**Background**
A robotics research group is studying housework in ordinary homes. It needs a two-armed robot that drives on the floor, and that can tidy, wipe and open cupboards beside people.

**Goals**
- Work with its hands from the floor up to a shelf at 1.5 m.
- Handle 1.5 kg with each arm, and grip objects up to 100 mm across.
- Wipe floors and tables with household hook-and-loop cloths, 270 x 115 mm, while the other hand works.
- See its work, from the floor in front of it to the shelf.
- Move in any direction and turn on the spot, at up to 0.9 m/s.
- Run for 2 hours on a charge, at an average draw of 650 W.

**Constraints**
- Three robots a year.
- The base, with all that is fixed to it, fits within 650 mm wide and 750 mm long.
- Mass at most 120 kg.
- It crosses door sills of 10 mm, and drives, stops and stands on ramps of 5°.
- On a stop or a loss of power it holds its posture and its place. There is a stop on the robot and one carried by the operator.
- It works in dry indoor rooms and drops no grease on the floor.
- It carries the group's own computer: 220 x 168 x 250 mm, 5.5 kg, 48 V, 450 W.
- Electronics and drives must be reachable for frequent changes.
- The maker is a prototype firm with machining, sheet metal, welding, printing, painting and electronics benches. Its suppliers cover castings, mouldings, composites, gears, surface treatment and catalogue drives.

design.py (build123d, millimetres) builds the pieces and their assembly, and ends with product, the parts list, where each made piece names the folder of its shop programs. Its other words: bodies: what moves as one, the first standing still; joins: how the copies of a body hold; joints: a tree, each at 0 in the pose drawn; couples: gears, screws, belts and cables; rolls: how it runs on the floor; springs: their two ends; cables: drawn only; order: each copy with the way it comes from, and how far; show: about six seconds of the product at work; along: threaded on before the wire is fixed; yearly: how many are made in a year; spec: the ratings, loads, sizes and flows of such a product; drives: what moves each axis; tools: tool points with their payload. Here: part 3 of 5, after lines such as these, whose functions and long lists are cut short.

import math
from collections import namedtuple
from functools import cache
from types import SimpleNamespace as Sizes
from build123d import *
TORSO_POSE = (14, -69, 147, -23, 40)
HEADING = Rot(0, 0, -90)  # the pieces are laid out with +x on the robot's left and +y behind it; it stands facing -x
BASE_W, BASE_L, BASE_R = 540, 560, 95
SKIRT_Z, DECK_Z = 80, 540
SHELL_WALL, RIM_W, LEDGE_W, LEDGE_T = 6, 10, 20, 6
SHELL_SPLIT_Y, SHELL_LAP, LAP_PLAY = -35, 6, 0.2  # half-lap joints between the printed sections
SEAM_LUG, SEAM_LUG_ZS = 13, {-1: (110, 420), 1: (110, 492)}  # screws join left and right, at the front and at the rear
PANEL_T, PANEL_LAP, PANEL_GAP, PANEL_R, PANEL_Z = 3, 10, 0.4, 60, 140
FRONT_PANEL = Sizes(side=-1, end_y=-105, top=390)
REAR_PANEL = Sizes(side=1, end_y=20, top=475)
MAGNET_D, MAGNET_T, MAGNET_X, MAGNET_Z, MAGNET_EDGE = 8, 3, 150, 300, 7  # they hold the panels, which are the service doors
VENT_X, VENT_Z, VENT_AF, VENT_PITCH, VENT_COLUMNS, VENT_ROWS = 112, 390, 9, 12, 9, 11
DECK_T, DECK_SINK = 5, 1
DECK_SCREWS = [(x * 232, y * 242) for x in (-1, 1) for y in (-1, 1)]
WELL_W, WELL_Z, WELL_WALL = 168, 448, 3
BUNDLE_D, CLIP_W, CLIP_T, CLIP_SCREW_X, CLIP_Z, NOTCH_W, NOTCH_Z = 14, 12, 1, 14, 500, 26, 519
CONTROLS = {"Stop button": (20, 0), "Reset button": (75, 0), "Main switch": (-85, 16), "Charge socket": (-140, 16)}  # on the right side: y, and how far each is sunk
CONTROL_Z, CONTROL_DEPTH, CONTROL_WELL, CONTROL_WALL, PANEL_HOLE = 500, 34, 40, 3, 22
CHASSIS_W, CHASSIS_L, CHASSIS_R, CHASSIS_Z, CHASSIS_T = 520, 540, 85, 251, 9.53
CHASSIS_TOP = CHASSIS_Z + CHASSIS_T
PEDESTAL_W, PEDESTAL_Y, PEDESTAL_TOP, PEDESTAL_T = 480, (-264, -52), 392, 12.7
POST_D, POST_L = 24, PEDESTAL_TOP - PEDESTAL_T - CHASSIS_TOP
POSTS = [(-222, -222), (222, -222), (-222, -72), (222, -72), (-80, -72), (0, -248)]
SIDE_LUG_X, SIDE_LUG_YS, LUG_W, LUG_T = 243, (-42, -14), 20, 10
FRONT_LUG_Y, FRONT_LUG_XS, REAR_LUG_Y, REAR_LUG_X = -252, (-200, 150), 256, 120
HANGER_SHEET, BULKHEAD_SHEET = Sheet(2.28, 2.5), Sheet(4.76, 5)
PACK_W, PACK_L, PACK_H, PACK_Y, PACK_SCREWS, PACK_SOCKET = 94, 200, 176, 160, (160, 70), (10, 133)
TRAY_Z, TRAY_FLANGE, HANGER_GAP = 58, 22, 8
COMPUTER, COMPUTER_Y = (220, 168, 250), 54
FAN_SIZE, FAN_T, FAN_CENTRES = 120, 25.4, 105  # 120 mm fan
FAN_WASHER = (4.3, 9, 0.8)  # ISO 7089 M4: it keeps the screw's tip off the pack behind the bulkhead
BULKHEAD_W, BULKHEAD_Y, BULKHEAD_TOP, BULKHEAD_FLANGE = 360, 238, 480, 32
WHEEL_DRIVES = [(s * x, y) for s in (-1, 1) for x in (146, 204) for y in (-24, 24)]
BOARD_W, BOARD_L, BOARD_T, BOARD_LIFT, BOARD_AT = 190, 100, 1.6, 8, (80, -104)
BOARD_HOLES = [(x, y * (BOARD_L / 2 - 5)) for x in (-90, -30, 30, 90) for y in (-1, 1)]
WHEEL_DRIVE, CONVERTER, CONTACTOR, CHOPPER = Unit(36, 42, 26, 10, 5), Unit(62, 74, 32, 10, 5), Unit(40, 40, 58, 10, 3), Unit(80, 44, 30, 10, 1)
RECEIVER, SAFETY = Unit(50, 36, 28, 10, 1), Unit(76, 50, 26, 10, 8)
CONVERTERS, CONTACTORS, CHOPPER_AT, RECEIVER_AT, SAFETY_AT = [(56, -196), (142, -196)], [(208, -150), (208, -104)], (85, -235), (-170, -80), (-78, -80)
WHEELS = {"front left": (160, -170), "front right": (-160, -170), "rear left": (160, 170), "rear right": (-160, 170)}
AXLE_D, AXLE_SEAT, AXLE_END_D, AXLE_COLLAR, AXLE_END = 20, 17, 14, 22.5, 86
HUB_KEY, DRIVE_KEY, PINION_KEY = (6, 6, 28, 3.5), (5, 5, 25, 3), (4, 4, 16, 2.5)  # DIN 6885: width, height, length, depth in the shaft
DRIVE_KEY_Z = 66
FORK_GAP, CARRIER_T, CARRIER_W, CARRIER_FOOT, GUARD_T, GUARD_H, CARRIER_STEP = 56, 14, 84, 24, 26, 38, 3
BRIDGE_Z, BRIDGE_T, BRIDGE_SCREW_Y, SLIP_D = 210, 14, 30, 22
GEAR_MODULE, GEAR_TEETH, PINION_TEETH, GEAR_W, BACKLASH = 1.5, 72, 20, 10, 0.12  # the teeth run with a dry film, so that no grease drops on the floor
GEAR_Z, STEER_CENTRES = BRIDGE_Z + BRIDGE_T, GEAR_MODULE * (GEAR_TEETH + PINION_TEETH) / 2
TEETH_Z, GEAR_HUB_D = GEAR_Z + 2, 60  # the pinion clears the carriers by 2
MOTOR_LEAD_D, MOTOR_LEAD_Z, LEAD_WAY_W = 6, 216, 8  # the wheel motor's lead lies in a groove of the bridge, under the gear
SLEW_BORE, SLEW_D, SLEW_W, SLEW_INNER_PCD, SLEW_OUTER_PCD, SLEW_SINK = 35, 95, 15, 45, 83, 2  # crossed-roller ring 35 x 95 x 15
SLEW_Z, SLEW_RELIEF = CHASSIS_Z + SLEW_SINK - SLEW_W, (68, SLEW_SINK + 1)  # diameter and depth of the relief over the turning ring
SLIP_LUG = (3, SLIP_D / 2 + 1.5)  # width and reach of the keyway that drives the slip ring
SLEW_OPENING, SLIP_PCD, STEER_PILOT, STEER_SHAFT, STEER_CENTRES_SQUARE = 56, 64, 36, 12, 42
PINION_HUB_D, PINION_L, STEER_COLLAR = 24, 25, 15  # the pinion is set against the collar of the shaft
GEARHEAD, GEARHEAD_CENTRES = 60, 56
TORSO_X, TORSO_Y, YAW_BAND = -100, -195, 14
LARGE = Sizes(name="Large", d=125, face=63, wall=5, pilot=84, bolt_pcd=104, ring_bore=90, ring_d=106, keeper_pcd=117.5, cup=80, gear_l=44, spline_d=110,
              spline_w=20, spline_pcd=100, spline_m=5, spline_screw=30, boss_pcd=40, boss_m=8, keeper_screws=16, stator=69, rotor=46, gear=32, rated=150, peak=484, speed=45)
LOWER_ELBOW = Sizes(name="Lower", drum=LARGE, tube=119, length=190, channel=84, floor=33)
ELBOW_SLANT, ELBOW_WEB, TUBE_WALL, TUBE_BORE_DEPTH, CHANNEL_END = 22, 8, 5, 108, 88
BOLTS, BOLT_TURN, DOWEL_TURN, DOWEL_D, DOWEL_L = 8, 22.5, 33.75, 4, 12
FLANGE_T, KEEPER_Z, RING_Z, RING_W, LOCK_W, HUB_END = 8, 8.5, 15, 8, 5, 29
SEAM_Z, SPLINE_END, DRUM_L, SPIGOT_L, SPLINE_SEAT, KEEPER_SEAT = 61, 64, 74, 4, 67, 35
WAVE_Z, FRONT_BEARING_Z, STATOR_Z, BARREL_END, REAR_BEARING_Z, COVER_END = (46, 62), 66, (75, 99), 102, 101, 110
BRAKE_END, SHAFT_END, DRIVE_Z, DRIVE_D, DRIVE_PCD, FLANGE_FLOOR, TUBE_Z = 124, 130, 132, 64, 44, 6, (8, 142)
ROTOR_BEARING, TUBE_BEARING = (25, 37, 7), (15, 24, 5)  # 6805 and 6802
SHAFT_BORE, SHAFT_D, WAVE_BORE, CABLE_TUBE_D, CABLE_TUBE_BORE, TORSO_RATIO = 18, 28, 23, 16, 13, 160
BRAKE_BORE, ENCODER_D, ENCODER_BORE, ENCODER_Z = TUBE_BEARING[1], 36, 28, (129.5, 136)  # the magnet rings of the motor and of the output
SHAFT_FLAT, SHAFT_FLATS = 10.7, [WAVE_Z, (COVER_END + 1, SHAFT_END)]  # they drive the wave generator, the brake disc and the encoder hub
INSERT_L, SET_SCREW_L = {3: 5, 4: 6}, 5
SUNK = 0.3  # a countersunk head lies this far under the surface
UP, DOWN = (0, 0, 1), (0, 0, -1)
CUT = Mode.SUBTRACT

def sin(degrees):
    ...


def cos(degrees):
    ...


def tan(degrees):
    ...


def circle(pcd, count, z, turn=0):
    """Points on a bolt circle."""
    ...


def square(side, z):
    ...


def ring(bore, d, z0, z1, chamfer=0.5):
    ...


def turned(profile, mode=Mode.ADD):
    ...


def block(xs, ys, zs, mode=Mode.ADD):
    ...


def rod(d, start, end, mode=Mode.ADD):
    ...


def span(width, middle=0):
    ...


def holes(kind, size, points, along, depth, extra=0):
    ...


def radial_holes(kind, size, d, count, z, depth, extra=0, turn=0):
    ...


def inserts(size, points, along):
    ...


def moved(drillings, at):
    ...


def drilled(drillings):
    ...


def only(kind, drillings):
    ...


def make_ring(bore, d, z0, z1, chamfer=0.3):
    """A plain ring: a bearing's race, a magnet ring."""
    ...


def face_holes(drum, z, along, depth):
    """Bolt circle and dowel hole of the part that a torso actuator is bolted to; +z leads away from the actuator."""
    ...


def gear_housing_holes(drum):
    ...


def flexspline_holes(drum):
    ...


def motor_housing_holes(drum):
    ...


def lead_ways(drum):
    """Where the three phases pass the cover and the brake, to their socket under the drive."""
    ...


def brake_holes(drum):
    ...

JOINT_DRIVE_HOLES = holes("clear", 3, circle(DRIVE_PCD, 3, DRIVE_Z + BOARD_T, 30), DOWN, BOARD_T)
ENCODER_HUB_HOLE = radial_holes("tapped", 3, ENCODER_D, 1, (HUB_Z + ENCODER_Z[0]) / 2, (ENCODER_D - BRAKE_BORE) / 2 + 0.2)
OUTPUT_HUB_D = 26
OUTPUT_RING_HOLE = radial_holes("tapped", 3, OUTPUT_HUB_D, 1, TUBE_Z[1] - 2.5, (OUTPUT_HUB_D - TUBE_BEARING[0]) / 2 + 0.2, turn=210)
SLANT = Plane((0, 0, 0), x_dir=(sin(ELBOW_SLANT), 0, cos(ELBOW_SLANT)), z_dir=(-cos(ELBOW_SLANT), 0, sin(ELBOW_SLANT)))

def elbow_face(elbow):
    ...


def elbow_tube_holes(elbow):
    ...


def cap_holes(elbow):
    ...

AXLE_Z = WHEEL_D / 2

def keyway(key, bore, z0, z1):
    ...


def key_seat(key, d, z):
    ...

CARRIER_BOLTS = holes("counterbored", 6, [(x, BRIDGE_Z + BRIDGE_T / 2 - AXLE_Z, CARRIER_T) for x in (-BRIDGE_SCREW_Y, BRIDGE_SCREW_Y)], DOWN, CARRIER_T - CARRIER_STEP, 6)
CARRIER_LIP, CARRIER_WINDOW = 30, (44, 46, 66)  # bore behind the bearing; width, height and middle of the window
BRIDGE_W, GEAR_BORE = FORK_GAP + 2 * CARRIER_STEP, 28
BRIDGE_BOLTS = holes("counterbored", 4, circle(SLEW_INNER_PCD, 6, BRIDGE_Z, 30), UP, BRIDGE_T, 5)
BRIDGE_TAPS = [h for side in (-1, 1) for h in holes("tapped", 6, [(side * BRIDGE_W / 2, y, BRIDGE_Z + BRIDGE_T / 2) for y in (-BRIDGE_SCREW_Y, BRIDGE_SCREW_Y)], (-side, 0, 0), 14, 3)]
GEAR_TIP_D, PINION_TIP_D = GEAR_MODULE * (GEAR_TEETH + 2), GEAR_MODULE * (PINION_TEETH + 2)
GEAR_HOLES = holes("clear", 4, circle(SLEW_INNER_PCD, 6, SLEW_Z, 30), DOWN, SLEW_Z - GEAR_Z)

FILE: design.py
GEAR_PROFILE = [(SLIP_D, GEAR_Z - 3, 0.5), (GEAR_BORE - 0.03, GEAR_Z - 3, 0.5), (GEAR_BORE - 0.03, GEAR_Z), (GEAR_HUB_D, GEAR_Z, 0.5), (GEAR_HUB_D, TEETH_Z), (GEAR_TIP_D, TEETH_Z),
                (GEAR_TIP_D, TEETH_Z + GEAR_W), (GEAR_HUB_D, TEETH_Z + GEAR_W), (GEAR_HUB_D, SLEW_Z, 0.5), (SLEW_BORE - 0.02, SLEW_Z), (SLEW_BORE - 0.02, SLEW_Z + 6, 0.6), (SLIP_D, SLEW_Z + 6, 0.5)]
PINION_PROFILE = [(STEER_SHAFT, 0, 0.4), (PINION_TIP_D, 0), (PINION_TIP_D, GEAR_W + 1), (PINION_HUB_D, GEAR_W + 1), (PINION_HUB_D, PINION_L, 0.5), (STEER_SHAFT, PINION_L, 0.4)]
PINION_SET_HOLE = radial_holes("tapped", 4, PINION_HUB_D, 1, PINION_L - 6, (PINION_HUB_D - STEER_SHAFT) / 2 + 0.5, turn=90)


@cache
def make_bridge():
    with BuildPart() as bridge:
        with BuildSketch(Plane.XY.offset(BRIDGE_Z)):
            RectangleRounded(BRIDGE_W, CARRIER_W, 2)
            Circle(GEAR_BORE / 2, mode=CUT)
        extrude(amount=BRIDGE_T)
        block((0, BRIDGE_W), span(LEAD_WAY_W), (MOTOR_LEAD_Z - MOTOR_LEAD_D / 2, GEAR_Z), CUT)
        drilled(BRIDGE_BOLTS + BRIDGE_TAPS)
    return bridge.part


def tooth_gaps(teeth):
    """The gaps of a 20 degree involute gear with a tooth on +x."""
    pitch = GEAR_MODULE * teeth / 2
    base, root, tip = pitch * cos(20), pitch - 1.25 * GEAR_MODULE, pitch + GEAR_MODULE + 0.3

    def flank(r):
        roll = math.acos(min(base / r, 1))
        turn = (math.pi * GEAR_MODULE / 2 + BACKLASH) / (2 * pitch) - (tan(20) - math.radians(20)) + math.tan(roll) - roll
        return r * math.cos(turn), r * math.sin(turn)

    start = max(base, root + 0.3)
    upper = [flank(root)] + [flank(start + (tip - start) * k / 3) for k in range(4)]
    lower = [(x, -y) for x, y in upper]
    with BuildSketch() as gap:
        with BuildLine():
            Polyline(upper[1], upper[0], lower[0], lower[1])
            Spline(*lower[1:])
            Line(lower[-1], upper[-1])
            Spline(*upper[1:])
        make_face()
    with BuildSketch() as gaps:
        with PolarLocations(0, teeth, 180 / teeth):
            add(gap.sketch_local)
    return gaps.sketch_local


@cache
def make_steering_gear():
    gaps = tooth_gaps(GEAR_TEETH)
    with BuildPart() as gear:
        turned(GEAR_PROFILE)
        drilled(GEAR_HOLES)
        block((0, SLIP_LUG[1]), span(SLIP_LUG[0]), (BRIDGE_Z, CHASSIS_Z), CUT)
        extrude(Plane.XY.offset(TEETH_Z) * gaps, GEAR_W, dir=UP, mode=CUT)
    return gear.part


@cache
def make_pinion():
    gaps = tooth_gaps(PINION_TEETH)
    with BuildPart() as pinion:
        turned(PINION_PROFILE)
        extrude(gaps, GEAR_W + 1, dir=UP, mode=CUT)
        keyway(PINION_KEY, STEER_SHAFT, 0, PINION_L)
        drilled(PINION_SET_HOLE)
    return pinion.part


SLEW_INNER_HOLES = holes("tapped", 4, circle(SLEW_INNER_PCD, 6, 0, 30), UP, SLEW_W)
SLEW_OUTER_HOLES = holes("tapped", 4, circle(SLEW_OUTER_PCD, 6, SLEW_W), DOWN, SLEW_W)


@cache
def make_slew_inner():
    with BuildPart() as race:
        turned(ring(SLEW_BORE, 64.9, 0, SLEW_W))
        drilled(SLEW_INNER_HOLES)
    return race.part


@cache
def make_slew_outer():
    with BuildPart() as race:
        turned(ring(65, SLEW_D, 0, SLEW_W))
        drilled(SLEW_OUTER_HOLES)
    return race.part


STEER_FLANGE = holes("clear", 4, square(STEER_CENTRES_SQUARE, 5), DOWN, 5)
STEER_REACH, STEER_TOP = CHASSIS_TOP - TEETH_Z + 0.5, 96
STEER_KEY_Z = 12 - STEER_REACH


@cache
def make_steering_motor():
    with BuildPart() as motor:
        with BuildSketch():
            RectangleRounded(STEER_CENTRES_SQUARE + 10, STEER_CENTRES_SQUARE + 10, 5)
        extrude(amount=5)
        turned([(0, -3), (STEER_PILOT - 0.04, -3, 0.5), (STEER_PILOT - 0.04, 0), (42, 0), (42, 58), (38, 58), (38, 61), (45, 61, 1), (45, 86, 1), (32, 86), (32, STEER_TOP, 1), (0, STEER_TOP)])
        block(span(14), (18, 27), (64, 74))  # socket
        rod(STEER_COLLAR + 0.06, (0, 0, -3), (0, 0, 20), CUT)
        drilled(STEER_FLANGE)
    return motor.part


@cache
def make_steering_shaft():
    with BuildPart() as shaft:
        turned([(0, -STEER_REACH), (STEER_SHAFT - 0.01, -STEER_REACH, 0.6), (STEER_SHAFT - 0.01, PINION_L - STEER_REACH),
                (STEER_COLLAR, PINION_L - STEER_REACH), (STEER_COLLAR, 19.9), (0, 19.9)])
        key_seat(PINION_KEY, STEER_SHAFT, STEER_KEY_Z)
    return shaft.part


GEARHEAD_FLANGE = holes("clear", 4, square(GEARHEAD_CENTRES, 5), DOWN, 5)
GEARHEAD_T, WHEEL_MOTOR_TOP, WHEEL_SOCKET = 48, 121, 5


@cache
def make_wheel_motor():
    """A right-angle gearhead on the axle, with its planetary stage, motor and brake standing on it along +y."""
    z = GEARHEAD_T / 2 + 1
    with BuildPart() as motor:
        with BuildSketch():
            RectangleRounded(GEARHEAD_CENTRES + 10, GEARHEAD_CENTRES + 10, 5)
        extrude(amount=5)
        with BuildSketch():
            RectangleRounded(GEARHEAD - 14, GEARHEAD, 6)
        extrude(amount=GEARHEAD_T)
        rod(CARRIER_LIP - 0.04, (0, 0, 0), (0, 0, -2.5))
        rod(42, (0, 0, z), (0, 76, z))
        rod(45, (0, 76, z), (0, WHEEL_MOTOR_TOP - 10, z))
        rod(32, (0, 76, z), (0, WHEEL_MOTOR_TOP, z))
        block(span(14), span(9, MOTOR_LEAD_Z - AXLE_Z), (WHEEL_SOCKET, z))
        rod(24.06, (0, 0, -3), (0, 0, GEARHEAD_T), CUT)
        drilled(GEARHEAD_FLANGE)
    return motor.part


@cache
def make_wheel_sleeve():
    with BuildPart() as sleeve:
        turned(ring(AXLE_END_D, 24, 0, GEARHEAD_T))
        keyway(DRIVE_KEY, AXLE_END_D, 0, GEARHEAD_T)
    return sleeve.part


SLIP_FLANGE, SLIP_TOP = holes("clear", 3, circle(SLIP_PCD, 3, 3, 30), DOWN, 3), 34


@cache
def make_slip_ring_case():
    with BuildPart() as case:
        turned([(SLIP_D + 0.1, 0), (SLIP_PCD + 8, 0), (SLIP_PCD + 8, 3), (32, 3), (32, SLIP_TOP, 1), (0, SLIP_TOP), (0, 26), (SLIP_D + 0.1, 26)])
        block(span(8, 20), span(12), (0, -3.5))  # read head of the absolute encoder
        drilled(SLIP_FLANGE)
    return case.part


@cache
def make_slip_ring_rotor():
    end = SLEW_Z - CHASSIS_TOP - 3
    with BuildPart() as rotor:
        turned([(0, end), (SLIP_D - 0.1, end, 0.8), (SLIP_D - 0.1, 25.9), (0, 25.9)])
        block((0, SLIP_LUG[1] - 0.2), span(SLIP_LUG[0] - 0.1), (end + 1, end + 8))
    return rotor.part


def make_steering_encoder_ring():
    return make_ring(SLEW_BORE + 1, 50, SLEW_W, SLEW_W + 3.5)


# ======== Base frame and electrics, in the robot's frame ========

def unit_holes(unit):
    return holes("clear", 3, [(side * (unit.w + unit.ear) / 2, 0, 3) for side in (-1, 1)], DOWN, 3)


@cache
def make_unit(unit):
    with BuildPart() as box:
        block(span(unit.w + 2 * unit.ear), span(min(unit.l, 24)), (0, 3))
        with BuildSketch():
            RectangleRounded(unit.w, unit.l, 2)
        extrude(amount=unit.h - 4)
        with BuildSketch():
            with GridLocations(unit.w / unit.sockets, 0, unit.sockets, 1):
                Rectangle(min(unit.w / unit.sockets - 1, 12), 8)
        extrude(amount=unit.h)
        drilled(unit_holes(unit))
    return box.part


def under(drillings, at, size, z, depth):
    """Tapped holes in a plate, under the holes of what stands on it."""
    return holes("tapped", size, [(h.at.X, h.at.Y, z) for h in moved(drillings, at)], DOWN, depth)


def steering_motor_at(x, y):
    return Pos(x, y - math.copysign(STEER_CENTRES, y), CHASSIS_TOP) * Rot(0, 0, 0 if y < 0 else 180)


TRAY_TOP, TRAY_SIDE, BULKHEAD_BACK = CHASSIS_Z - HANGER_SHEET.t, PACK_W / 2 + HANGER_SHEET.t, BULKHEAD_Y + BULKHEAD_SHEET.t
HANGERS = [Pos(0, PACK_Y) * Rot(0, 0, turn) for turn in (0, 180)]
HANGER_BOLTS = holes("clear", 5, [(TRAY_SIDE + TRAY_FLANGE / 2 + 1, y, TRAY_TOP) for y in (-80, 0, 80)], UP, HANGER_SHEET.t)
TRAY_BOLTS = [h for at in HANGERS for h in moved(HANGER_BOLTS, at)]
PACK_POINTS = [(y * PACK_SCREWS[0] / 2, (PACK_H + z * PACK_SCREWS[1]) / 2) for y in (-1, 1) for z in (-1, 1)]
PACK_HOLES = [h for side in (-1, 1) for h in holes("tapped", 5, [(side * PACK_W / 2, *p) for p in PACK_POINTS], (-side, 0, 0), 10)]
LOWER_PACK = Pos(0, PACK_Y, TRAY_Z + HANGER_SHEET.t)
UPPER_PACK = Plane((PACK_H / 2, BULKHEAD_Y - PACK_W / 2, CHASSIS_TOP + PACK_L / 2), x_dir=(0, 1, 0), z_dir=(-1, 0, 0)).location
LOWER_PACK_BOLTS, UPPER_PACK_BOLTS = (moved(holes("clear", 5, [(PACK_W / 2 + t, *p) for p in PACK_POINTS], (-1, 0, 0), t), at)
                                      for t, at in ((HANGER_SHEET.t, Pos(0, -PACK_Y) * LOWER_PACK), (BULKHEAD_SHEET.t, UPPER_PACK)))
COMPUTER_FRONT = COMPUTER_Y - COMPUTER[1] / 2 - 3  # the face of its socket panel
COMPUTER_FEET = holes("clear", 4, [(x * (COMPUTER[0] / 2 + 7), y, 3) for x in (-1, 1) for y in (-54, 66)], DOWN, 3)
BULKHEAD_BOLTS = holes("clear", 5, [(x, REAR_LUG_Y, CHASSIS_TOP + BULKHEAD_SHEET.t) for x in (-150, 0, 150)], DOWN, BULKHEAD_SHEET.t)
FAN_HOLES = holes("clear", 4, square(FAN_CENTRES, FAN_T), DOWN, FAN_T)
FAN_FRAMES = [Plane((side * VENT_X, BULKHEAD_BACK, VENT_Z), x_dir=(1, 0, 0), z_dir=(0, 1, 0)).location for side in (-1, 1)]
BULKHEAD_TAPS = ([h for at in FAN_FRAMES for h in moved(holes("tapped", 4, square(FAN_CENTRES, 0), DOWN, BULKHEAD_SHEET.t), at)]
                 + holes("tapped", 4, [(side * REAR_LUG_X, REAR_LUG_Y, BULKHEAD_TOP) for side in (-1, 1)], DOWN, BULKHEAD_SHEET.t))
CHASSIS_WINDOWS = [(0, -150, 80, 130), (0, -44, 80, 22)]  # middle, width and length
PEDESTAL_WINDOWS = [(-205, -150, 44, 90), (-6, -192, 26, 64)]

def chassis_holes():
    top, t, wheels = CHASSIS_TOP, CHASSIS_T, WHEELS.values()
    return {"rings": holes("clear", 4, [(x + h.at.X, y + h.at.Y, top) for x, y in wheels for h in SLEW_OUTER_HOLES], DOWN, t),
            "slip rings": [h for x, y in wheels for h in under(SLIP_FLANGE, Pos(x, y), 3, top, t)],
            "motors": [h for x, y in wheels for h in under(STEER_FLANGE, steering_motor_at(x, y), 4, top, t)],
            "posts": holes("clear", 6, [(x, y, CHASSIS_Z) for x, y in POSTS], UP, t),
            "lugs": holes("tapped", 4, [(side * SIDE_LUG_X, y, top) for y in SIDE_LUG_YS for side in (-1, 1)], DOWN, t),
            "tray": under(TRAY_BOLTS, Pos(), 5, top, t), "computer": under(COMPUTER_FEET, Pos(0, COMPUTER_Y), 4, top, t), "bulkhead": under(BULKHEAD_BOLTS, Pos(), 5, top, t),
            "chopper": under(unit_holes(CHOPPER), Pos(CHOPPER_AT), 3, top, t),
            "drives": [h for x, y in WHEEL_DRIVES for h in under(unit_holes(WHEEL_DRIVE), Pos(x, y), 3, top, t)]}


def plate_outline(w, ys, r, windows):
    with BuildSketch() as outline:
        with Locations((0, sum(ys) / 2)):
            RectangleRounded(w, ys[1] - ys[0], r)
        for x, y, width, length in windows:
            with Locations((x, y)):
                RectangleRounded(width, length, min(width, length, 40) / 2 - 1, mode=CUT)
    return outline.sketch_local


def chassis_outline():
    return plate_outline(CHASSIS_W, span(CHASSIS_L), CHASSIS_R, CHASSIS_WINDOWS)


@cache
def make_chassis_plate():
    outline = chassis_outline()
    with BuildPart() as plate:
        extrude(Plane.XY.offset(CHASSIS_Z) * outline, CHASSIS_T)
        for x, y in WHEELS.values():
            rod(SLEW_OPENING, (x, y, CHASSIS_Z), (x, y, CHASSIS_TOP), CUT)
            rod(SLEW_D + 0.02, (x, y, CHASSIS_Z), (x, y, CHASSIS_Z + SLEW_SINK), CUT)
            rod(SLEW_RELIEF[0], (x, y, CHASSIS_Z), (x, y, CHASSIS_Z + SLEW_RELIEF[1]), CUT)
            motor = steering_motor_at(x, y).position
            rod(STEER_PILOT, motor, motor - Vector(0, 0, CHASSIS_T), CUT)
        drilled([h for group in chassis_holes().values() for h in group])
    return plate.part


PEDESTAL_FACE = Plane((TORSO_X, TORSO_Y, PEDESTAL_TOP), x_dir=(1, 0, 0), z_dir=DOWN).location
WELL_FEET = [(TORSO_X + 74 * cos(a), TORSO_Y + 74 * sin(a)) for a in (-35, 90, 215)]
PEDESTAL_UNITS = [(CONVERTER, at) for at in CONVERTERS] + [(CONTACTOR, at) for at in CONTACTORS] + [(RECEIVER, RECEIVER_AT), (SAFETY, SAFETY_AT)]


def pedestal_holes():
    top, t = PEDESTAL_TOP, PEDESTAL_T
    return {"torso": moved(face_holes(LARGE, t, DOWN, t), PEDESTAL_FACE), "posts": holes("countersunk", 6, [(x, y, top) for x, y in POSTS], DOWN, t),
            "units": [h for unit, at in PEDESTAL_UNITS for h in under(unit_holes(unit), Pos(at), 3, top, t)],
            "board": holes("tapped", 3, [(BOARD_AT[0] + x, BOARD_AT[1] + y, top) for x, y in BOARD_HOLES], DOWN, t),
            "well": holes("tapped", 4, [(x, y, top) for x, y in WELL_FEET], DOWN, t), "lugs": holes("tapped", 4, [(x, FRONT_LUG_Y, top) for x in FRONT_LUG_XS], DOWN, t)}


def pedestal_outline():
    return plate_outline(PEDESTAL_W, PEDESTAL_Y, 4, PEDESTAL_WINDOWS) & plate_outline(CHASSIS_W, span(CHASSIS_L), CHASSIS_R, [])


@cache
def make_pedestal_plate():
    outline = pedestal_outline()
    with BuildPart() as plate:
        extrude(Plane.XY.offset(PEDESTAL_TOP) * outline, -PEDESTAL_T)
        rod(LARGE.pilot + 0.02, (TORSO_X, TORSO_Y, 0), (TORSO_X, TORSO_Y, PEDESTAL_TOP), CUT)
        drilled([h for group in pedestal_holes().values() for h in group])
    return plate.part


POST_PROFILE = [(0, 0), (POST_D, 0, 0.6), (POST_D, POST_L, 0.6), (0, POST_L)]
POST_HOLES = holes("tapped", 6, [(0, 0, 0)], UP, 16, 3) + holes("tapped", 6, [(0, 0, POST_L)], DOWN, 16, 3)


@cache
def make_post():
    with BuildPart() as post:
        turned(POST_PROFILE)
        drilled(POST_HOLES)
    return post.part


def bent_strip(sheet, points):
    """The section of a bent sheet whose middle line runs through the points."""
    with BuildSketch() as strip:
        with BuildLine():
            line = FilletPolyline(*points, radius=sheet.r + sheet.t / 2)
            offset(amount=sheet.t / 2, kind=Kind.ARC)
        make_face()
        for end in (0, 1):  # square ends
            with Locations(Pos(line @ end) * Rot(0, 0, math.degrees(math.atan2((line % end).Y, (line % end).X)) + 180 * (1 - end))):
                Rectangle(sheet.t, 2 * sheet.t, align=(Align.MIN, Align.CENTER), mode=CUT)
    return strip.sketch_local


def hanger_line():
    half = HANGER_SHEET.t / 2
    return [(HANGER_GAP, TRAY_Z + half), (TRAY_SIDE - half, TRAY_Z + half), (TRAY_SIDE - half, CHASSIS_Z - half), (TRAY_SIDE + TRAY_FLANGE, CHASSIS_Z - half)]


def bulkhead_line():
    half = BULKHEAD_SHEET.t / 2
    return [(BULKHEAD_Y + y, z) for y, z in ((BULKHEAD_FLANGE, CHASSIS_TOP + half), (half, CHASSIS_TOP + half), (half, BULKHEAD_TOP - half), (BULKHEAD_FLANGE, BULKHEAD_TOP - half))]


FAN_OPENINGS = holes("plain", FAN_SIZE - 6, [at.position for at in FAN_FRAMES], (0, -1, 0), BULKHEAD_SHEET.t)


@cache
def make_battery_hanger():
    """The lower pack lies on the ledges of two of these, and slides out to the rear."""
    section = bent_strip(HANGER_SHEET, hanger_line())
    with BuildPart() as hanger:
        extrude(Plane.XZ * section, PACK_L / 2, both=True)
        drilled(HANGER_BOLTS + LOWER_PACK_BOLTS)
    return hanger.part


@cache
def make_bulkhead():
    """It carries the upper pack, the fans and the rear of the shell, and shields the pack from a blow at the panel."""
    section = bent_strip(BULKHEAD_SHEET, bulkhead_line())
    with BuildPart() as wall:
        extrude(Plane.YZ * section, BULKHEAD_W / 2, both=True)
        drilled(BULKHEAD_BOLTS + BULKHEAD_TAPS + UPPER_PACK_BOLTS + FAN_OPENINGS)
    return wall.part


@cache
def make_fan():
    with BuildPart() as fan:
        with BuildSketch():
            RectangleRounded(FAN_SIZE, FAN_SIZE, 6)
            Circle(FAN_SIZE / 2 - 2.5, mode=CUT)
        extrude(amount=FAN_T)
        with BuildSketch():
            Circle(21)
            Rectangle(FAN_SIZE - 2, 5)
            Rectangle(5, FAN_SIZE - 2)
        extrude(amount=3)
        rod(42, (0, 0, 3), (0, 0, FAN_T - 2))
        with Locations((0, 0, FAN_T / 2 + 1)):
            with PolarLocations(36, 7):
                Box(36, 26, 1.5, rotation=(35, 0, 0))
        drilled(FAN_HOLES)
    return fan.part


@cache
def make_battery_pack():
    with BuildPart() as pack:
        block(span(PACK_W), span(PACK_L), (0, PACK_H))
        fillet(pack.edges().filter_by(Axis.Y), 4)
        block(span(22), (-PACK_L / 2 - PACK_SOCKET[0], -PACK_L / 2), span(12, PACK_SOCKET[1]))  # keyed power socket
        drilled(PACK_HOLES)
    return pack.part


@cache
def make_computer():
    w, l, h = COMPUTER
    with BuildPart() as case:
        block(span(w), span(l), (0, h))
        fillet(case.edges().filter_by(Axis.Y).group_by(Axis.Z)[-1], 8)
        for y in {hole.at.Y for hole in COMPUTER_FEET}:
            block(span(w + 28), span(18, y), (0, 3))
        for z in range(70, 220, 12):  # air slots
            for side in (-1, 1):
                block(span(8, side * w / 2), span(l - 40), (z, z + 6), CUT)
        block(span(140), (-l / 2 - 3, -l / 2), (170, 215))  # socket panel
        drilled(COMPUTER_FEET)
    return case.part


BOARD_SCREWS = holes("plain", 3.2, [(x, y, BOARD_T) for x, y in BOARD_HOLES], DOWN, BOARD_T)


@cache
def make_power_board():
    with BuildPart() as board:
        block(span(BOARD_W), span(BOARD_L), (0, BOARD_T))
        drilled(BOARD_SCREWS)
    return board.part


CONTROL_BODY = [(0, -CONTROL_DEPTH), (PANEL_HOLE - 0.2, -CONTROL_DEPTH), (PANEL_HOLE - 0.2, 0), (29, 0), (29, 3)]


@cache
def make_stop_button():
    """A 40 mm mushroom that stands proud of the shell, and is turned to release it."""
    with BuildPart() as button:
        turned(CONTROL_BODY + [(22, 3), (22, 15), (40, 17), (40, 24, 2), (26, 27), (0, 28)])
    return button.part


@cache
def make_reset_button():
    with BuildPart() as button:
        turned(CONTROL_BODY + [(27, 8), (23, 8), (23, 6), (0, 7)])
    return button.part


@cache
def make_main_switch():
    with BuildPart() as switch:
        turned(CONTROL_BODY + [(24, 3), (24, 6, 1), (0, 6)])
        with BuildSketch(Plane.XY.offset(6)):
            SlotOverall(24, 6)
        extrude(amount=9)
    return switch.part


@cache
def make_charge_socket():
    with BuildPart() as socket:
        turned(CONTROL_BODY + [(22, 3), (22, 9, 1), (16, 9), (16, -4), (0, -4)])
    return socket.part


# ======== Base shell ========

def base_plan(inset):
    with BuildSketch() as plan:
        RectangleRounded(BASE_W - 2 * inset, BASE_L - 2 * inset, BASE_R - inset)
    return plan.sketch_local


def window(panel, inset):
    """A panel's opening as seen from the side, in y and z."""
    with BuildSketch() as opening:
        with Locations((panel.end_y + panel.side * BASE_L / 2, (panel.top + PANEL_Z) / 2)):
            RectangleRounded(BASE_L - 2 * inset, panel.top - PANEL_Z - 2 * inset, PANEL_R - inset)
    return opening.sketch_local


def well_plan(outset):
    r = WELL_W / 2 + outset
    with BuildSketch() as plan:
        with Locations((TORSO_X, TORSO_Y)):
            Circle(r)
            Rectangle(2 * r, BASE_L / 2, align=(Align.CENTER, Align.MAX))
    return plan.sketch_local


@cache
def base_skin(inset, depth, z0=SKIRT_Z, z1=DECK_Z):
    outline = base_plan(inset) - base_plan(depth)
    with BuildPart() as skin:
        extrude(Plane.XY.offset(z0) * outline, z1 - z0)
    return skin.part


@cache
def panel_skin(side, gap, thickness):
    panel = FRONT_PANEL if side < 0 else REAR_PANEL
    skin, opening = base_skin(0, thickness), window(panel, gap)
    with BuildPart() as part:
        add(skin)
        extrude(Plane.YZ * opening, BASE_W, both=True, mode=Mode.INTERSECT)
    return part.part


DECK_BOTTOM = DECK_Z - DECK_SINK - DECK_T
DECK_INSERTS = inserts(4, [(x, y, DECK_BOTTOM) for x, y in DECK_SCREWS], DOWN)
SIDE_LUG_HOLES = holes("clear", 4, [(side * SIDE_LUG_X, y, CHASSIS_TOP + LUG_T) for y in SIDE_LUG_YS for side in (-1, 1)], DOWN, LUG_T)
FRONT_LUG_HOLES = holes("clear", 4, [(x, FRONT_LUG_Y, PEDESTAL_TOP + LUG_T) for x in FRONT_LUG_XS], DOWN, LUG_T)
REAR_LUG_HOLES = holes("clear", 4, [(side * REAR_LUG_X, REAR_LUG_Y, BULKHEAD_TOP + LUG_T) for side in (-1, 1)], DOWN, LUG_T)
SEAM_POINTS = [(end * (BASE_L / 2 - SHELL_WALL - SEAM_LUG / 2), z) for end, zs in SEAM_LUG_ZS.items() for z in zs]
SEAM_INSERTS = inserts(4, [(-SHELL_LAP, *p) for p in SEAM_POINTS], (1, 0, 0))
SEAM_HOLES = holes("clear", 4, [(-SHELL_LAP - LUG_T, *p) for p in SEAM_POINTS], (1, 0, 0), LUG_T)
CLIP_HOLE = holes("clear", 4, [(CLIP_SCREW_X, 2 * CLIP_T, 0)], (0, -1, 0), 2 * CLIP_T)
CLIP_INSERT, BASE_CLIP = inserts(4, [(CLIP_SCREW_X, 0, 0)], (0, -1, 0)), Pos(0, BASE_L / 2, CLIP_Z)
CONTROL_FRAMES = {name: Plane((sink - BASE_W / 2, y, CONTROL_Z), x_dir=(0, 1, 0), z_dir=(-1, 0, 0)).location for name, (y, sink) in CONTROLS.items()}
CONTROL_HOLES = [h for name, (_, sink) in CONTROLS.items()
                 for h in moved(holes("plain", CONTROL_WELL, [(0, 0, 0)] * bool(sink), UP, sink) + holes("plain", PANEL_HOLE, [(0, 0, 0)], DOWN, SHELL_WALL), CONTROL_FRAMES[name])]


def magnet_frames(panel):
    """On the back of a panel: z points into the base, and x toward the edge of the opening."""
    inset, frames = PANEL_LAP + MAGNET_EDGE, []
    for side in (-1, 1):
        for z, edge in ((PANEL_Z + inset, DOWN), (panel.top - inset, UP)):
            frames.append(Plane((side * MAGNET_X, panel.side * (BASE_L / 2 - PANEL_T), z), x_dir=edge, z_dir=(0, -panel.side, 0)).location)
        frames.append(Plane((side * (BASE_W / 2 - PANEL_T), panel.end_y + panel.side * inset, MAGNET_Z), x_dir=(0, -panel.side, 0), z_dir=(-side, 0, 0)).location)
    return frames


@cache
def make_magnet():
    with BuildPart() as magnet:
        turned([(0, 0), (MAGNET_D, 0, 0.15), (MAGNET_D, MAGNET_T, 0.15), (0, MAGNET_T)])
    return magnet.part


@cache
def make_bundle_clip():
    """A P-clip on the face y = 0, round a cable along z."""
    axis = (0, BUNDLE_D / 2 + CLIP_T)
    with BuildPart() as clip:
        with BuildSketch():
            with Locations(axis):
                Circle(BUNDLE_D / 2 + CLIP_T)
            Rectangle(CLIP_SCREW_X + 6, 2 * CLIP_T, align=Align.MIN)
            with Locations(axis):
                Circle(BUNDLE_D / 2, mode=CUT)
        extrude(amount=CLIP_W / 2, both=True)
        drilled(CLIP_HOLE)
    return clip.part


@cache
def make_cable_tie():
    bore = BUNDLE_D - 1.5  # drawn tight on the sleeve
    with BuildPart() as tie:
        turned(ring(bore, bore + 2.4, -2, 2, 0.2))
        block((bore / 2 + 0.5, bore / 2 + 5), span(6), span(6))
    return tie.part


@cache
def whole_shell():
    wall, rim, ledge = base_skin(0, SHELL_WALL), base_skin(0, RIM_W, DECK_BOTTOM), base_skin(0, LEDGE_W, DECK_BOTTOM - LEDGE_T, DECK_BOTTOM)
    rebates = [panel_skin(side, 0, PANEL_T) for side in (-1, 1)]
    openings, well, plan = [window(panel, PANEL_LAP) for panel in (FRONT_PANEL, REAR_PANEL)], well_plan(WELL_WALL + 0.5), base_plan(SHELL_WALL - 1)
    with BuildPart() as lugs:
        for h in SIDE_LUG_HOLES:
            block((h.at.X - math.copysign(8, h.at.X), 2 * h.at.X), span(LUG_W, h.at.Y), (CHASSIS_TOP, h.at.Z))
        for y, z in SEAM_POINTS:
            block(span(2 * LUG_T, -SHELL_LAP), (y - math.copysign(SEAM_LUG / 2, y), 2 * y), span(SEAM_LUG, z))
        block(span(SEAM_LUG, CLIP_SCREW_X), (BASE_L / 2 - 11, BASE_L), span(SEAM_LUG, CLIP_Z))
        for h in FRONT_LUG_HOLES + REAR_LUG_HOLES:
            block(span(LUG_W, h.at.X), (h.at.Y - math.copysign(8, h.at.Y), 2 * h.at.Y), (h.at.Z - LUG_T, h.at.Z))
        for x, y in DECK_SCREWS:
            rod(28, (x * 1.02, y * 1.02, DECK_BOTTOM - 10), (x * 1.02, y * 1.02, DECK_BOTTOM))
        for y, sink in CONTROLS.values():
            if sink:
                rod(CONTROL_WELL + 2 * CONTROL_WALL, (-BASE_W / 2, y, CONTROL_Z), (sink + CONTROL_WALL - BASE_W / 2, y, CONTROL_Z))
        extrude(plan, DECK_Z, mode=Mode.INTERSECT)
    with BuildPart() as holder:  # of a magnet
        block((-MAGNET_EDGE, MAGNET_EDGE + PANEL_LAP), span(2 * MAGNET_EDGE), (MAGNET_T, 2 * MAGNET_T + 2))
        rod(MAGNET_D + 0.2, (0, 0, 0), (0, 0, 2 * MAGNET_T), CUT)
    with BuildPart() as shell:
        add([wall, rim, ledge])
        fillet(shell.faces().sort_by(Axis.Z)[-1].outer_wire().edges(), 4)
        fillet(shell.faces().sort_by(Axis.Z)[0].outer_wire().edges(), 3)
        add(lugs.part)
        add(rebates, mode=CUT)
        for opening in openings:
            extrude(Plane.YZ * opening, BASE_W, both=True, mode=CUT)
        with BuildSketch(Plane.XZ.offset(-TORSO_Y)):  # notch for the torso
            with Locations((TORSO_X, WELL_Z + WELL_W / 2)):
                RectangleRounded(WELL_W, WELL_W, 18)
        extrude(amount=BASE_L / 2, mode=CUT)
        extrude(Plane.XY.offset(WELL_Z) * (well & base_plan(SHELL_WALL)), DECK_Z, mode=CUT)
        with Locations(magnet_frames(FRONT_PANEL) + magnet_frames(REAR_PANEL)):
            add(holder.part)
        block(span(NOTCH_W), (BASE_L / 2 - LEDGE_W, BASE_L), (NOTCH_Z, DECK_Z), CUT)  # for the leads of the bundle
        drilled(DECK_INSERTS + SEAM_INSERTS + SEAM_HOLES + moved(CLIP_INSERT, BASE_CLIP) + SIDE_LUG_HOLES + FRONT_LUG_HOLES + REAR_LUG_HOLES + CONTROL_HOLES)
    return shell.part


def section_plan(x_side, y_side):
    """A quarter of the base. The inner half of the wall is split a lap further on than the outer half, and so makes a tongue."""
    outer, inner = (Pos(x_side * BASE_W / 2 - lap, SHELL_SPLIT_Y + y_side * BASE_L / 2 + lap) * Rectangle(BASE_W, BASE_L) for lap in (0, SHELL_LAP))
    return (outer & inner) + (outer - base_plan(SHELL_WALL / 2)) + (inner & base_plan(SHELL_WALL / 2 + LAP_PLAY))


@cache
def make_shell_section(x_side, y_side):
    shell, plan = whole_shell(), section_plan(x_side, y_side)
    with BuildPart() as section:
        add(shell)
        extrude(plan, 2 * DECK_Z, dir=UP, mode=Mode.INTERSECT)
    return section.part


def vent_cells():
    """Middles of the hexagons, in x and z."""
    return [(side * (VENT_X + (column - (VENT_COLUMNS - 1 - row % 2) / 2) * VENT_PITCH), VENT_Z + (row - (VENT_ROWS - 1) / 2) * VENT_PITCH * cos(30))
            for side in (-1, 1) for row in range(VENT_ROWS) for column in range(VENT_COLUMNS - row % 2)]


@cache
def make_panel(side):
    skin = panel_skin(side, PANEL_GAP, PANEL_T)
    with BuildPart() as panel:
        add(skin)
        if side > 0:
            with BuildSketch(Plane.XZ):
                with Locations(vent_cells()):
                    RegularPolygon(VENT_AF / 2, 6, major_radius=False, rotation=30)
            extrude(amount=-BASE_L, mode=CUT)
    return panel.part


DECK_HOLES = holes("clear", 4, [(x, y, DECK_BOTTOM + DECK_T) for x, y in DECK_SCREWS], DOWN, DECK_T)


def deck_outline():
    return base_plan(RIM_W + PANEL_GAP) - well_plan(WELL_WALL + PANEL_GAP)


@cache
def make_deck():
    outline = deck_outline()
    with BuildPart() as deck:
        extrude(Plane.XY.offset(DECK_BOTTOM) * outline, DECK_T)
        drilled(DECK_HOLES)
    return deck.part


WELL_BOLTS = holes("counterbored", 4, [(x, y, WELL_Z) for x, y in WELL_FEET], DOWN, WELL_Z - PEDESTAL_TOP, WELL_Z - PEDESTAL_TOP - 8)


@cache
def make_well():
    outline, room = well_plan(WELL_WALL) & base_plan(SHELL_WALL + 0.5), well_plan(0)
    with BuildPart() as hollow:
        extrude(Plane.XY.offset(WELL_Z) * room, DECK_Z)
        fillet(hollow.faces().sort_by(Axis.Z)[0].edges().filter_by(lambda e: e.center().Y > TORSO_Y - BASE_L / 2 + 1), 12)
    with BuildPart() as well:
        extrude(Plane.XY.offset(WELL_Z - WELL_WALL) * outline, DECK_Z - DECK_SINK - WELL_Z + WELL_WALL)
        add(hollow.part, mode=CUT)
        for x, y in WELL_FEET:
            rod(13, (x, y, PEDESTAL_TOP), (x, y, WELL_Z - 1))
        rod(LARGE.d + 3, (TORSO_X, TORSO_Y, 0), (TORSO_X, TORSO_Y, DECK_Z), CUT)
        drilled([h._replace(at=h.at + Vector(0, 0, 6), depth=h.depth + 6, extra=h.extra + 6) for h in WELL_BOLTS])
    return well.part


# ======== Where every copy sits, what it moves with, and the order of assembly ========

PLACES, BODIES, FRAMES, SCREWS = {}, {"base": []}, {"base": Location()}, {}
JOINTS, JOINS, COUPLES, DRIVES, SPRINGS, ORDER = [], [], [], [], [], []
X, Y, FLIP = (1, 0, 0), (0, 1, 0), Rot(180, 0, 0)
SCREW_NAMES = {"ISO4762": "Cap screw", "ISO7380": "Button screw", "ISO10642": "Countersunk screw"}


def point(at, p=(0, 0, 0)):
    return [round(v, 3) for v in (HEADING * at * Pos(p)).position]


def way(at, v):
    return [round(c, 5) for c in (HEADING * at * Pos(v)).position - (HEADING * at).position]


def place(piece, body, at):
    PLACES.setdefault(piece, []).append(HEADING * at)
    name = f"{piece}-{len(PLACES[piece])}"
    BODIES.setdefault(body, []).append(name)
    return name


def step(steps, copies, at, side, travel):
    steps.append({"put": copies, "from": way(at, side), "travel": travel} if steps else {"put": copies})


def put(steps, piece, body, at, side=UP, travel=60, **joins):
    """One copy, which comes from that side of its own frame; joins name what it is glued, pressed or clamped to."""
    name = place(piece, body, at)
    step(steps, [name], at, side, travel)
    JOINS.extend([name, other, how] for how, other in joins.items())
    return name


def put_unit(steps, at, side, travel, *parts):
    """The fixed and the moving part of a bought unit, each as piece, body and frame."""
    names = [place(*part) for part in parts]
    step(steps, names, at, side, travel)
    return names


def built(name, steps):
    ORDER.append({"group": name, "steps": steps})
    return ["@" + name]


def screw(steps, body, at, drillings, length, standard="ISO4762", sunk=0):
    # Screws in metal are set with thread locker, like the lock rings and set screws; it is listed as no join
    batches = {}
    for h in drillings:
        kind = "ISO10642" if h.kind == "countersunk" else standard
        piece = f"{SCREW_NAMES[kind]} M{h.size}x{length}"
        SCREWS[piece] = f"{kind} M{h.size}x{length}"
        seat = Plane(h.at + h.along * (SUNK if h.kind == "countersunk" else h.extra), z_dir=-h.along).location
        batches.setdefault(tuple(way(at, -h.along)), []).append(place(piece, body, at * seat))
    reach = max(h.extra for h in drillings) + sunk + length + 8
    steps.extend({"put": names, "from": list(side), "travel": reach} for side, names in batches.items())


def set_inserts(steps, body, at, drillings, host):
    for h in drillings:
        put(steps, f"Insert M{h.size}", body, at * Plane(h.at, z_dir=-h.along).location, UP, 12, press=host)


def set_screw(steps, body, at, h, reach):
    """Its tip bears on a shaft, that far down the hole."""
    put(steps, f"Set screw M{h.size}x{SET_SCREW_L}", body, at * Plane(h.at + h.along * (reach - SET_SCREW_L), z_dir=-h.along).location, UP, 30)


def line_holes(steps, body, at, drillings, host):
    for h in drillings:
        put(steps, "Cable grommet", body, at * Plane(h.at, z_dir=-h.along).location, UP, 12, glue=host)


def hinge(name, on, at, axis, angle=0, limits=None, **more):
    """Lists a joint, and gives the frame of the body that it moves, as posed."""
    JOINTS.append({"name": name, "type": "hinge", "on": on, "moves": name, "at": point(at), "axis": way(at, axis), **({"range": [v - angle for v in limits]} if limits else {}), **more})
    FRAMES[name] = at * Rot(*(angle * c for c in axis))
    return FRAMES[name]


def drive(joint, by, rated, peak, speed, brake=False):
    DRIVES.append({"joint": joint, "by": by, "rated": rated, "peak": peak, "speed": speed, "brake": brake})


def wheel_module(corner, x, y):
    """Builds a module and hangs it under the chassis plate, with its steering motor and slip ring."""
    fork, wheel, pinion = (f"{corner} {part}" for part in ("steering", "wheel", "pinion"))
    at = hinge(fork, "base", Pos(x, y), UP) * Rot(0, 0, 0 if x > 0 else 180)
    axle_at = hinge(wheel, fork, Pos(x, y, AXLE_Z), X) * Rot(0, 0, 0 if x > 0 else 180) * Plane.YZ.location
    FRAMES[wheel] = axle_at
    steps = []
    hub = put(steps, "Wheel hub", wheel, axle_at)
    put(steps, "Tyre", wheel, axle_at, glue=hub)
    rim, steps = built(f"{corner} rim", steps), []
    axle = put(steps, "Axle", wheel, axle_at)
    put(steps, "Key 6x6x28", wheel, axle_at * Pos(AXLE_D / 2 - HUB_KEY[3], 0, 0), X, 10)
    step(steps, rim, axle_at, DOWN, 70)
    put(steps, "Axle spacer", wheel, axle_at, DOWN, 30)
    sides = [axle_at * turn * Pos(0, 0, FORK_GAP / 2) for turn in (Rot(), Rot(0, 180, 0))]
    for side in sides:
        inner, _ = put_unit(steps, side, UP, 70, ("Axle bearing inner ring", wheel, side), ("Axle bearing outer ring", fork, side))
        JOINS.append([inner, axle, "press"])
    head, ring_at = [], Pos(x, y, SLEW_Z)
    inner, _ = put_unit(head, at, UP, 0, ("Steering bearing inner ring", fork, ring_at), ("Steering bearing outer ring", "base", ring_at))
    put(head, "Steering encoder ring", fork, ring_at, UP, 10, glue=inner)
    gear = put(head, "Steering gear", fork, at, DOWN, 30)
    put(head, "Fork bridge", fork, at, DOWN, 30)
    screw(head, fork, at, BRIDGE_BOLTS, 35)
    put(steps, "Wheel carrier", fork, sides[0], UP, 70)
    step(steps, built(f"{corner} head", head), axle_at, DOWN, 140)
    screw(steps, fork, sides[0], CARRIER_BOLTS, 16)
    put(steps, "Wheel carrier", fork, sides[1], UP, 40)
    screw(steps, fork, sides[1], CARRIER_BOLTS, 16)
    put(steps, "Key 5x5x25", wheel, axle_at * Pos(AXLE_END_D / 2 - DRIVE_KEY[3], 0, DRIVE_KEY_Z), X, 50)
    motor_at = sides[0] * Pos(0, 0, CARRIER_T)
    drive(wheel, put_unit(steps, motor_at, UP, 60, ("Wheel gearmotor", fork, motor_at), ("Wheel gearmotor sleeve", wheel, motor_at)), 8, 20, 600, True)
    screw(steps, fork, motor_at, GEARHEAD_FLANGE, 16)
    step(ORDER, built(f"{corner} module", steps), at, DOWN, 60)
    screw(ORDER, "base", Pos(), [h for h in chassis_holes()["rings"] if (h.at - Vector(x, y, CHASSIS_TOP)).length < SLEW_D], 20)
    top = Pos(x, y, CHASSIS_TOP)
    put_unit(ORDER, top, UP, 40, ("Slip ring", "base", top), ("Slip ring rotor", fork, at * Pos(0, 0, CHASSIS_TOP)))
    screw(ORDER, "base", top, SLIP_FLANGE, 8)
    motor_at, steps = steering_motor_at(x, y), []
    shaft_at = hinge(pinion, "base", motor_at, UP, 180 / PINION_TEETH)
    drive(fork, put_unit(steps, motor_at, UP, 0, ("Steering gearmotor", "base", motor_at), ("Steering gearmotor shaft", pinion, shaft_at)), 11, 28, 180)
    put(steps, "Key 4x4x16", pinion, shaft_at * Pos(STEER_SHAFT / 2 - PINION_KEY[3], 0, STEER_KEY_Z), X, 30)
    pinion_at = shaft_at * Pos(0, 0, -STEER_REACH)
    COUPLES.append({"follows": pinion, "drive": fork, "ratio": -GEAR_TEETH / PINION_TEETH, "between": [put(steps, "Steering pinion", pinion, pinion_at, DOWN, 35), gear]})
    set_screw(steps, pinion, pinion_at, PINION_SET_HOLE[0], (PINION_HUB_D - STEER_SHAFT) / 2)
    step(ORDER, built(f"{corner} steering motor", steps), motor_at, UP, 60)
    screw(ORDER, "base", motor_at, STEER_FLANGE, 12)


def torso_actuator(joint, on, drum, at, out):
    """Builds one on the bench: its housing lies at at, on the body on, and its output at out."""
    size, rotor, steps = drum.name, joint + " rotor", []
    FRAMES[joint + " housing"], FRAMES[joint + " output"] = at, out
    spun = hinge(rotor, on, at, UP, 60)  # the flats of the shaft stand clear of the brake's screws
    keeper = put(steps, f"{size} bearing keeper", on, at)
    put(steps, f"{size} lip seal", on, at * Pos(0, 0, KEEPER_Z), DOWN, 10, press=keeper)
    sealed, steps = built(joint + " keeper", steps), []
    flange = put(steps, f"{size} output flange", joint, out)
    put(steps, "Dowel 4x12", joint, out * Pos(circle(drum.bolt_pcd, 1, -DOWEL_L / 2, -DOWEL_TURN)[0]), DOWN, 15, press=flange)
    step(steps, sealed, at, UP, 30)
    put_unit(steps, at, UP, 30, (f"{size} roller bearing inner ring", joint, out * Pos(0, 0, RING_Z)), (f"{size} roller bearing outer ring", on, at * Pos(0, 0, RING_Z)))
    put(steps, f"{size} lock ring", joint, out * Pos(0, 0, RING_Z + RING_W), UP, 20)
    put(steps, f"{size} gear housing", on, at, UP, 30)
    screw(steps, on, at, only("counterbored", gear_housing_holes(drum)), 25)
    cup = put(steps, f"{size} flexspline", joint, out)
    screw(steps, joint, out, flexspline_holes(drum), 16)
    put(steps, "Cable tube", joint, out, UP, 70, glue=flange)
    put(steps, f"{size} circular spline", on, at, UP, 110)
    shaft_steps = []
    shaft = put(shaft_steps, "Rotor shaft", rotor, spun)
    magnets = put(shaft_steps, f"{size} motor rotor", rotor, at, UP, glue=shaft)
    for z, side in ((REAR_BEARING_Z, UP), (FRONT_BEARING_Z, DOWN)):
        inner, outer = put_unit(shaft_steps, at, side, 40, ("Rotor bearing inner ring", rotor, at * Pos(0, 0, z)), ("Rotor bearing outer ring", on, at * Pos(0, 0, z)))
        JOINS.append([inner, shaft, "press"])
    motor = []
    housing = put(motor, f"{size} motor housing", on, at)
    JOINS.append([outer, housing, "glue"])  # the front bearing is fixed with retaining compound
    put(motor, "Dowel 4x12", on, at * Pos(circle(drum.bolt_pcd, 1, DRUM_L - DOWEL_L / 2, DOWEL_TURN)[0]), UP, 40, press=housing)
    stator = put(motor, f"{size} motor stator", on, at, UP, 40, glue=housing)
    step(motor, built(joint + " shaft", shaft_steps), at, UP, 70)
    wave = put(motor, f"{size} wave generator", rotor, spun, DOWN, 25, glue=shaft)
    cover = put(motor, f"{size} motor cover", on, at, UP, 40)
    for p in lead_ways(drum):
        put(motor, "Lead bush", on, at * Pos(p), UP, 15, glue=cover)
    put_unit(motor, at, UP, 30, (f"{size} brake", on, at), (f"{size} brake disc", rotor, spun))
    screw(motor, on, at, only("clear", brake_holes(drum)), 30)
    step(steps, built(joint + " motor", motor), at, UP, 110)
    screw(steps, on, at, only("counterbored", motor_housing_holes(drum)), drum.spline_screw)
    encoder, seat = [], Pos(0, 0, SHAFT_END)
    hub = put(encoder, "Encoder hub", rotor, spun)
    put(encoder, "Motor encoder ring", rotor, spun, UP, 12, glue=hub)
    JOINS.append([put_unit(encoder, at, UP, 12, ("Tube bearing inner ring", joint, out * seat), ("Tube bearing outer ring", rotor, spun * seat))[1], hub, "glue"])
    step(steps, built(joint + " encoder", encoder), at, UP, 25)
    set_screw(steps, rotor, spun, ENCODER_HUB_HOLE[0], ENCODER_D / 2 - SHAFT_FLAT)
    step(steps, [place("Spacer M3x8", on, at * Pos(h.at)) for h in only("tapped", brake_holes(drum))], at, UP, 30)
    put(steps, "Joint servo drive", on, at, UP, 25)
    screw(steps, on, at, JOINT_DRIVE_HOLES, 6)
    put(steps, "Output encoder ring", joint, at, UP, 15)
    set_screw(steps, joint, at, OUTPUT_RING_HOLE[0], (OUTPUT_HUB_D - TUBE_BEARING[0] + 0.01) / 2)
    COUPLES.append({"follows": rotor, "drive": joint, "ratio": -TORSO_RATIO, "between": [wave, cup], "unit": True})
    drive(joint, [stator, magnets], drum.rated, drum.peak, drum.speed, True)
    return built(joint + " actuator", steps)


def bolt_elbow(steps, body, elbow, at):
    """Bolts an elbow to its actuator through the slanted opening."""
    screw(steps, body, at * elbow_face(elbow).location, face_holes(elbow.drum, ELBOW_WEB, DOWN, ELBOW_WEB)[:-1], 16)
    put(steps, f"{elbow.name} cap", body, at * SLANT.location, (0.6, 0, 0.8), 50)
    screw(steps, body, at * SLANT.location, cap_holes(elbow), 10)


def yaw_end(steps, body, elbow, at):
    """Bolts the adapter to a yaw actuator, and slips the elbow's tube over it."""
    adapter = at * Pos(0, 0, -elbow.length - YAW_BAND)
    put(steps, f"{elbow.name} yaw adapter", body, adapter, UP, 90)
    screw(steps, body, adapter, face_holes(elbow.drum, ELBOW_WEB, DOWN, ELBOW_WEB)[:-1], 16)
    put(steps, f"{elbow.name} elbow", body, at, UP, 90)
    screw(steps, body, at, elbow_tube_holes(elbow), 10)


def long_link(body, near, near_at, far, far_at):
    steps = []
    put(steps, f"{near.name} elbow", body, near_at)
    put(steps, f"{far.name} sleeve", body, near_at * Pos(0, 0, -near.length), DOWN, 30)
    screw(steps, body, near_at, elbow_tube_holes(near), 10)
    put(steps, f"{far.name} elbow", body, far_at, UP, 30)
    screw(steps, body, far_at, elbow_tube_holes(far), 10)
    return built(body + " link", steps)


def pitch_joint(joint, on, elbow, at, next_elbow, next_at):
    face, next_face = at * elbow_face(elbow).location, next_at * elbow_face(next_elbow).location
    step(ORDER, torso_actuator(joint, on, elbow.drum, face * Pos(0, 0, -DRUM_L), next_face * FLIP), at, X, 90)
    bolt_elbow(ORDER, on, elbow, at)

def lay_base():
    here = Pos()
    put(ORDER, "Chassis plate", "base", here)
    for x, y in POSTS:
        put(ORDER, "Post", "base", Pos(x, y, CHASSIS_TOP), UP, 20)
    screw(ORDER, "base", here, chassis_holes()["posts"], 20)
    for at in HANGERS:
        put(ORDER, "Battery hanger", "base", at, DOWN, 30)
    screw(ORDER, "base", here, TRAY_BOLTS, 10)
    put(ORDER, "Battery pack", "base", LOWER_PACK, Y, PACK_L + 30)
    for at in HANGERS:
        screw(ORDER, "base", at, LOWER_PACK_BOLTS, 10, "ISO7380")
    for corner, (x, y) in WHEELS.items():
        wheel_module(corner, x, y)
    for at in WHEEL_DRIVES:
        put(ORDER, "Wheel servo drive", "base", Pos(*at, CHASSIS_TOP), UP, 120)
    screw(ORDER, "base", here, [h for at in WHEEL_DRIVES for h in moved(unit_holes(WHEEL_DRIVE), Pos(*at, CHASSIS_TOP))], 10)
    put(ORDER, "Brake chopper", "base", Pos(*CHOPPER_AT, CHASSIS_TOP), UP, 120)
    screw(ORDER, "base", Pos(*CHOPPER_AT, CHASSIS_TOP), unit_holes(CHOPPER), 10)
    put(ORDER, "Bulkhead", "base", here, UP, 30)
    screw(ORDER, "base", here, BULKHEAD_BOLTS, 12)
    for at in FAN_FRAMES:
        put(ORDER, "Fan", "base", at, UP, 40)
        step(ORDER, [place("Washer M4", "base", at * Pos(h.at)) for h in FAN_HOLES], at, UP, 10)
        screw(ORDER, "base", at * Pos(0, 0, FAN_WASHER[2]), FAN_HOLES, 30, "ISO7380")
    put(ORDER, "Battery pack", "base", UPPER_PACK, (0, -1, 0), 240)
    screw(ORDER, "base", here, UPPER_PACK_BOLTS, 12, "ISO7380")
    put(ORDER, "Computer", "base", Pos(0, COMPUTER_Y, CHASSIS_TOP), UP, 240)
    screw(ORDER, "base", Pos(0, COMPUTER_Y, CHASSIS_TOP), COMPUTER_FEET, 10)


def lay_pedestal():
    """The plate with the first torso joint and the electrics; gives the frame of the first elbow."""
    here, steps = Pos(), []
    yaw = hinge("torso 1", "base", Pos(TORSO_X, TORSO_Y, PEDESTAL_TOP + DRUM_L), UP, TORSO_POSE[0], (-170, 170))
    elbow_at = yaw * Pos(0, 0, YAW_BAND + LOWER_ELBOW.length)
    step(steps, torso_actuator("torso 1", "base", LARGE, PEDESTAL_FACE * Pos(0, 0, -DRUM_L), yaw * FLIP), here, UP, 0)
    yaw_end(steps, "torso 1", LOWER_ELBOW, elbow_at)
    column, steps = built("column", steps), []
    put(steps, "Pedestal plate", "base", here)
    put(steps, "Torso well", "base", here, UP, 20)
    screw(steps, "base", here, WELL_BOLTS, 16)
    step(steps, column, here, UP, 230)
    screw(steps, "base", here, pedestal_holes()["torso"][:-1], 20)
    step(ORDER, built("pedestal", steps), here, UP, 200)
    screw(ORDER, "base", here, pedestal_holes()["posts"], 25)
    for piece, (unit, at) in zip(("Converter 24 V", "Converter 12 V", "Contactor", "Contactor", "Stop receiver", "Safety controller"), PEDESTAL_UNITS):
        put(ORDER, piece, "base", Pos(*at, PEDESTAL_TOP), UP, 20)
        screw(ORDER, "base", Pos(*at, PEDESTAL_TOP), unit_holes(unit), 10)
    board = Pos(*BOARD_AT, PEDESTAL_TOP + BOARD_LIFT)
    step(ORDER, [place("Spacer M3x8", "base", board * Pos(x, y, -BOARD_LIFT)) for x, y in BOARD_HOLES], here, UP, 20)
    put(ORDER, "Power board", "base", board, UP, 70)
    screw(ORDER, "base", board, [h._replace(size=3) for h in BOARD_SCREWS], 6)
    return elbow_at


BUNDLE_LOOP = [(-15, 315, 830), (-20, 372, 730), (-44, 350, 620), (-87, 335, 530), (-130, 320, 440), (-130, 305, 290), *((0, BASE_L / 2 + BUNDLE_D / 2 + CLIP_T, z) for z in (290, 380, 450))]
BUNDLE_TIES = (3, 7)  # at these points of the loop


def clip_bundle(steps, body, at):
    put(steps, "Bundle clip", body, at, Y, 70)
    screw(steps, body, at, CLIP_HOLE, 8, "ISO7380")


def lay_base_shell():
    """Each half is screwed together on the bench, slid on and screwed down from above; magnets hold its panel."""
    here = Pos()
    for end, panel, lugs in (("Front", FRONT_PANEL, FRONT_LUG_HOLES), ("Rear", REAR_PANEL, REAR_LUG_HOLES)):
        steps, door, y_side = [], [], panel.side
        sheet = put(door, f"{end} panel", "base", here)
        for side, x_side in (("left", 1), ("right", -1)):
            fitted = []
            section = put(fitted, f"{end} {side} shell", "base", here)
            mine = [h for h in DECK_INSERTS + SEAM_INSERTS + moved(CLIP_INSERT, BASE_CLIP) if (h.at.X >= -SHELL_LAP) == (x_side > 0) and h.at.Y * y_side > 0]
            set_inserts(fitted, "base", here, mine, section)
            for at in magnet_frames(panel):
                if at.position.X * x_side > 0:
                    JOINS.append([put(door, "Magnet", "base", at, UP, 10, glue=sheet), put(fitted, "Magnet", "base", at * Pos(0, 0, MAGNET_T), DOWN, 10, glue=section), "magnet"])
            for control, (y, sink) in CONTROLS.items():
                if x_side < 0 < (y - SHELL_SPLIT_Y) * y_side:
                    put(fitted, control, "base", CONTROL_FRAMES[control], UP, 60)
                    put(fitted, "Panel nut M22", "base", CONTROL_FRAMES[control] * Pos(0, 0, -CONTROL_WALL if sink else -SHELL_WALL), DOWN, 45)
            step(steps, built(f"{end} {side} section", fitted), here, (x_side, 0, 0), 30)
        screw(steps, "base", here, [h for h in SEAM_HOLES if h.at.Y * y_side > 0], 16)
        step(ORDER, built(f"{end} shell", steps), here, (0, y_side, 0), 340)
        screw(ORDER, "base", here, lugs + [h for h in SIDE_LUG_HOLES if (h.at.Y - SHELL_SPLIT_Y) * y_side > 0], 16)
        step(ORDER, built(f"{end} door", door), here, (0, y_side, 0), 280)
    clip_bundle(ORDER, "base", BASE_CLIP)
    for start, end in (BUNDLE_LOOP[k:k + 2] for k in BUNDLE_TIES):
        ORDER.append({"put": [place("Cable tie", "base", Plane(start, z_dir=Vector(end) - Vector(start)).location * Rot(0, 0, 90))], "in_place": "tied"})
    ORDER.append({"put": [place("Deck", "base", here)], "path": [way(here, (0, 0, 12)), way(here, (0, 300, 0))]})
    screw(ORDER, "base", here, DECK_HOLES, 10, "ISO7380")
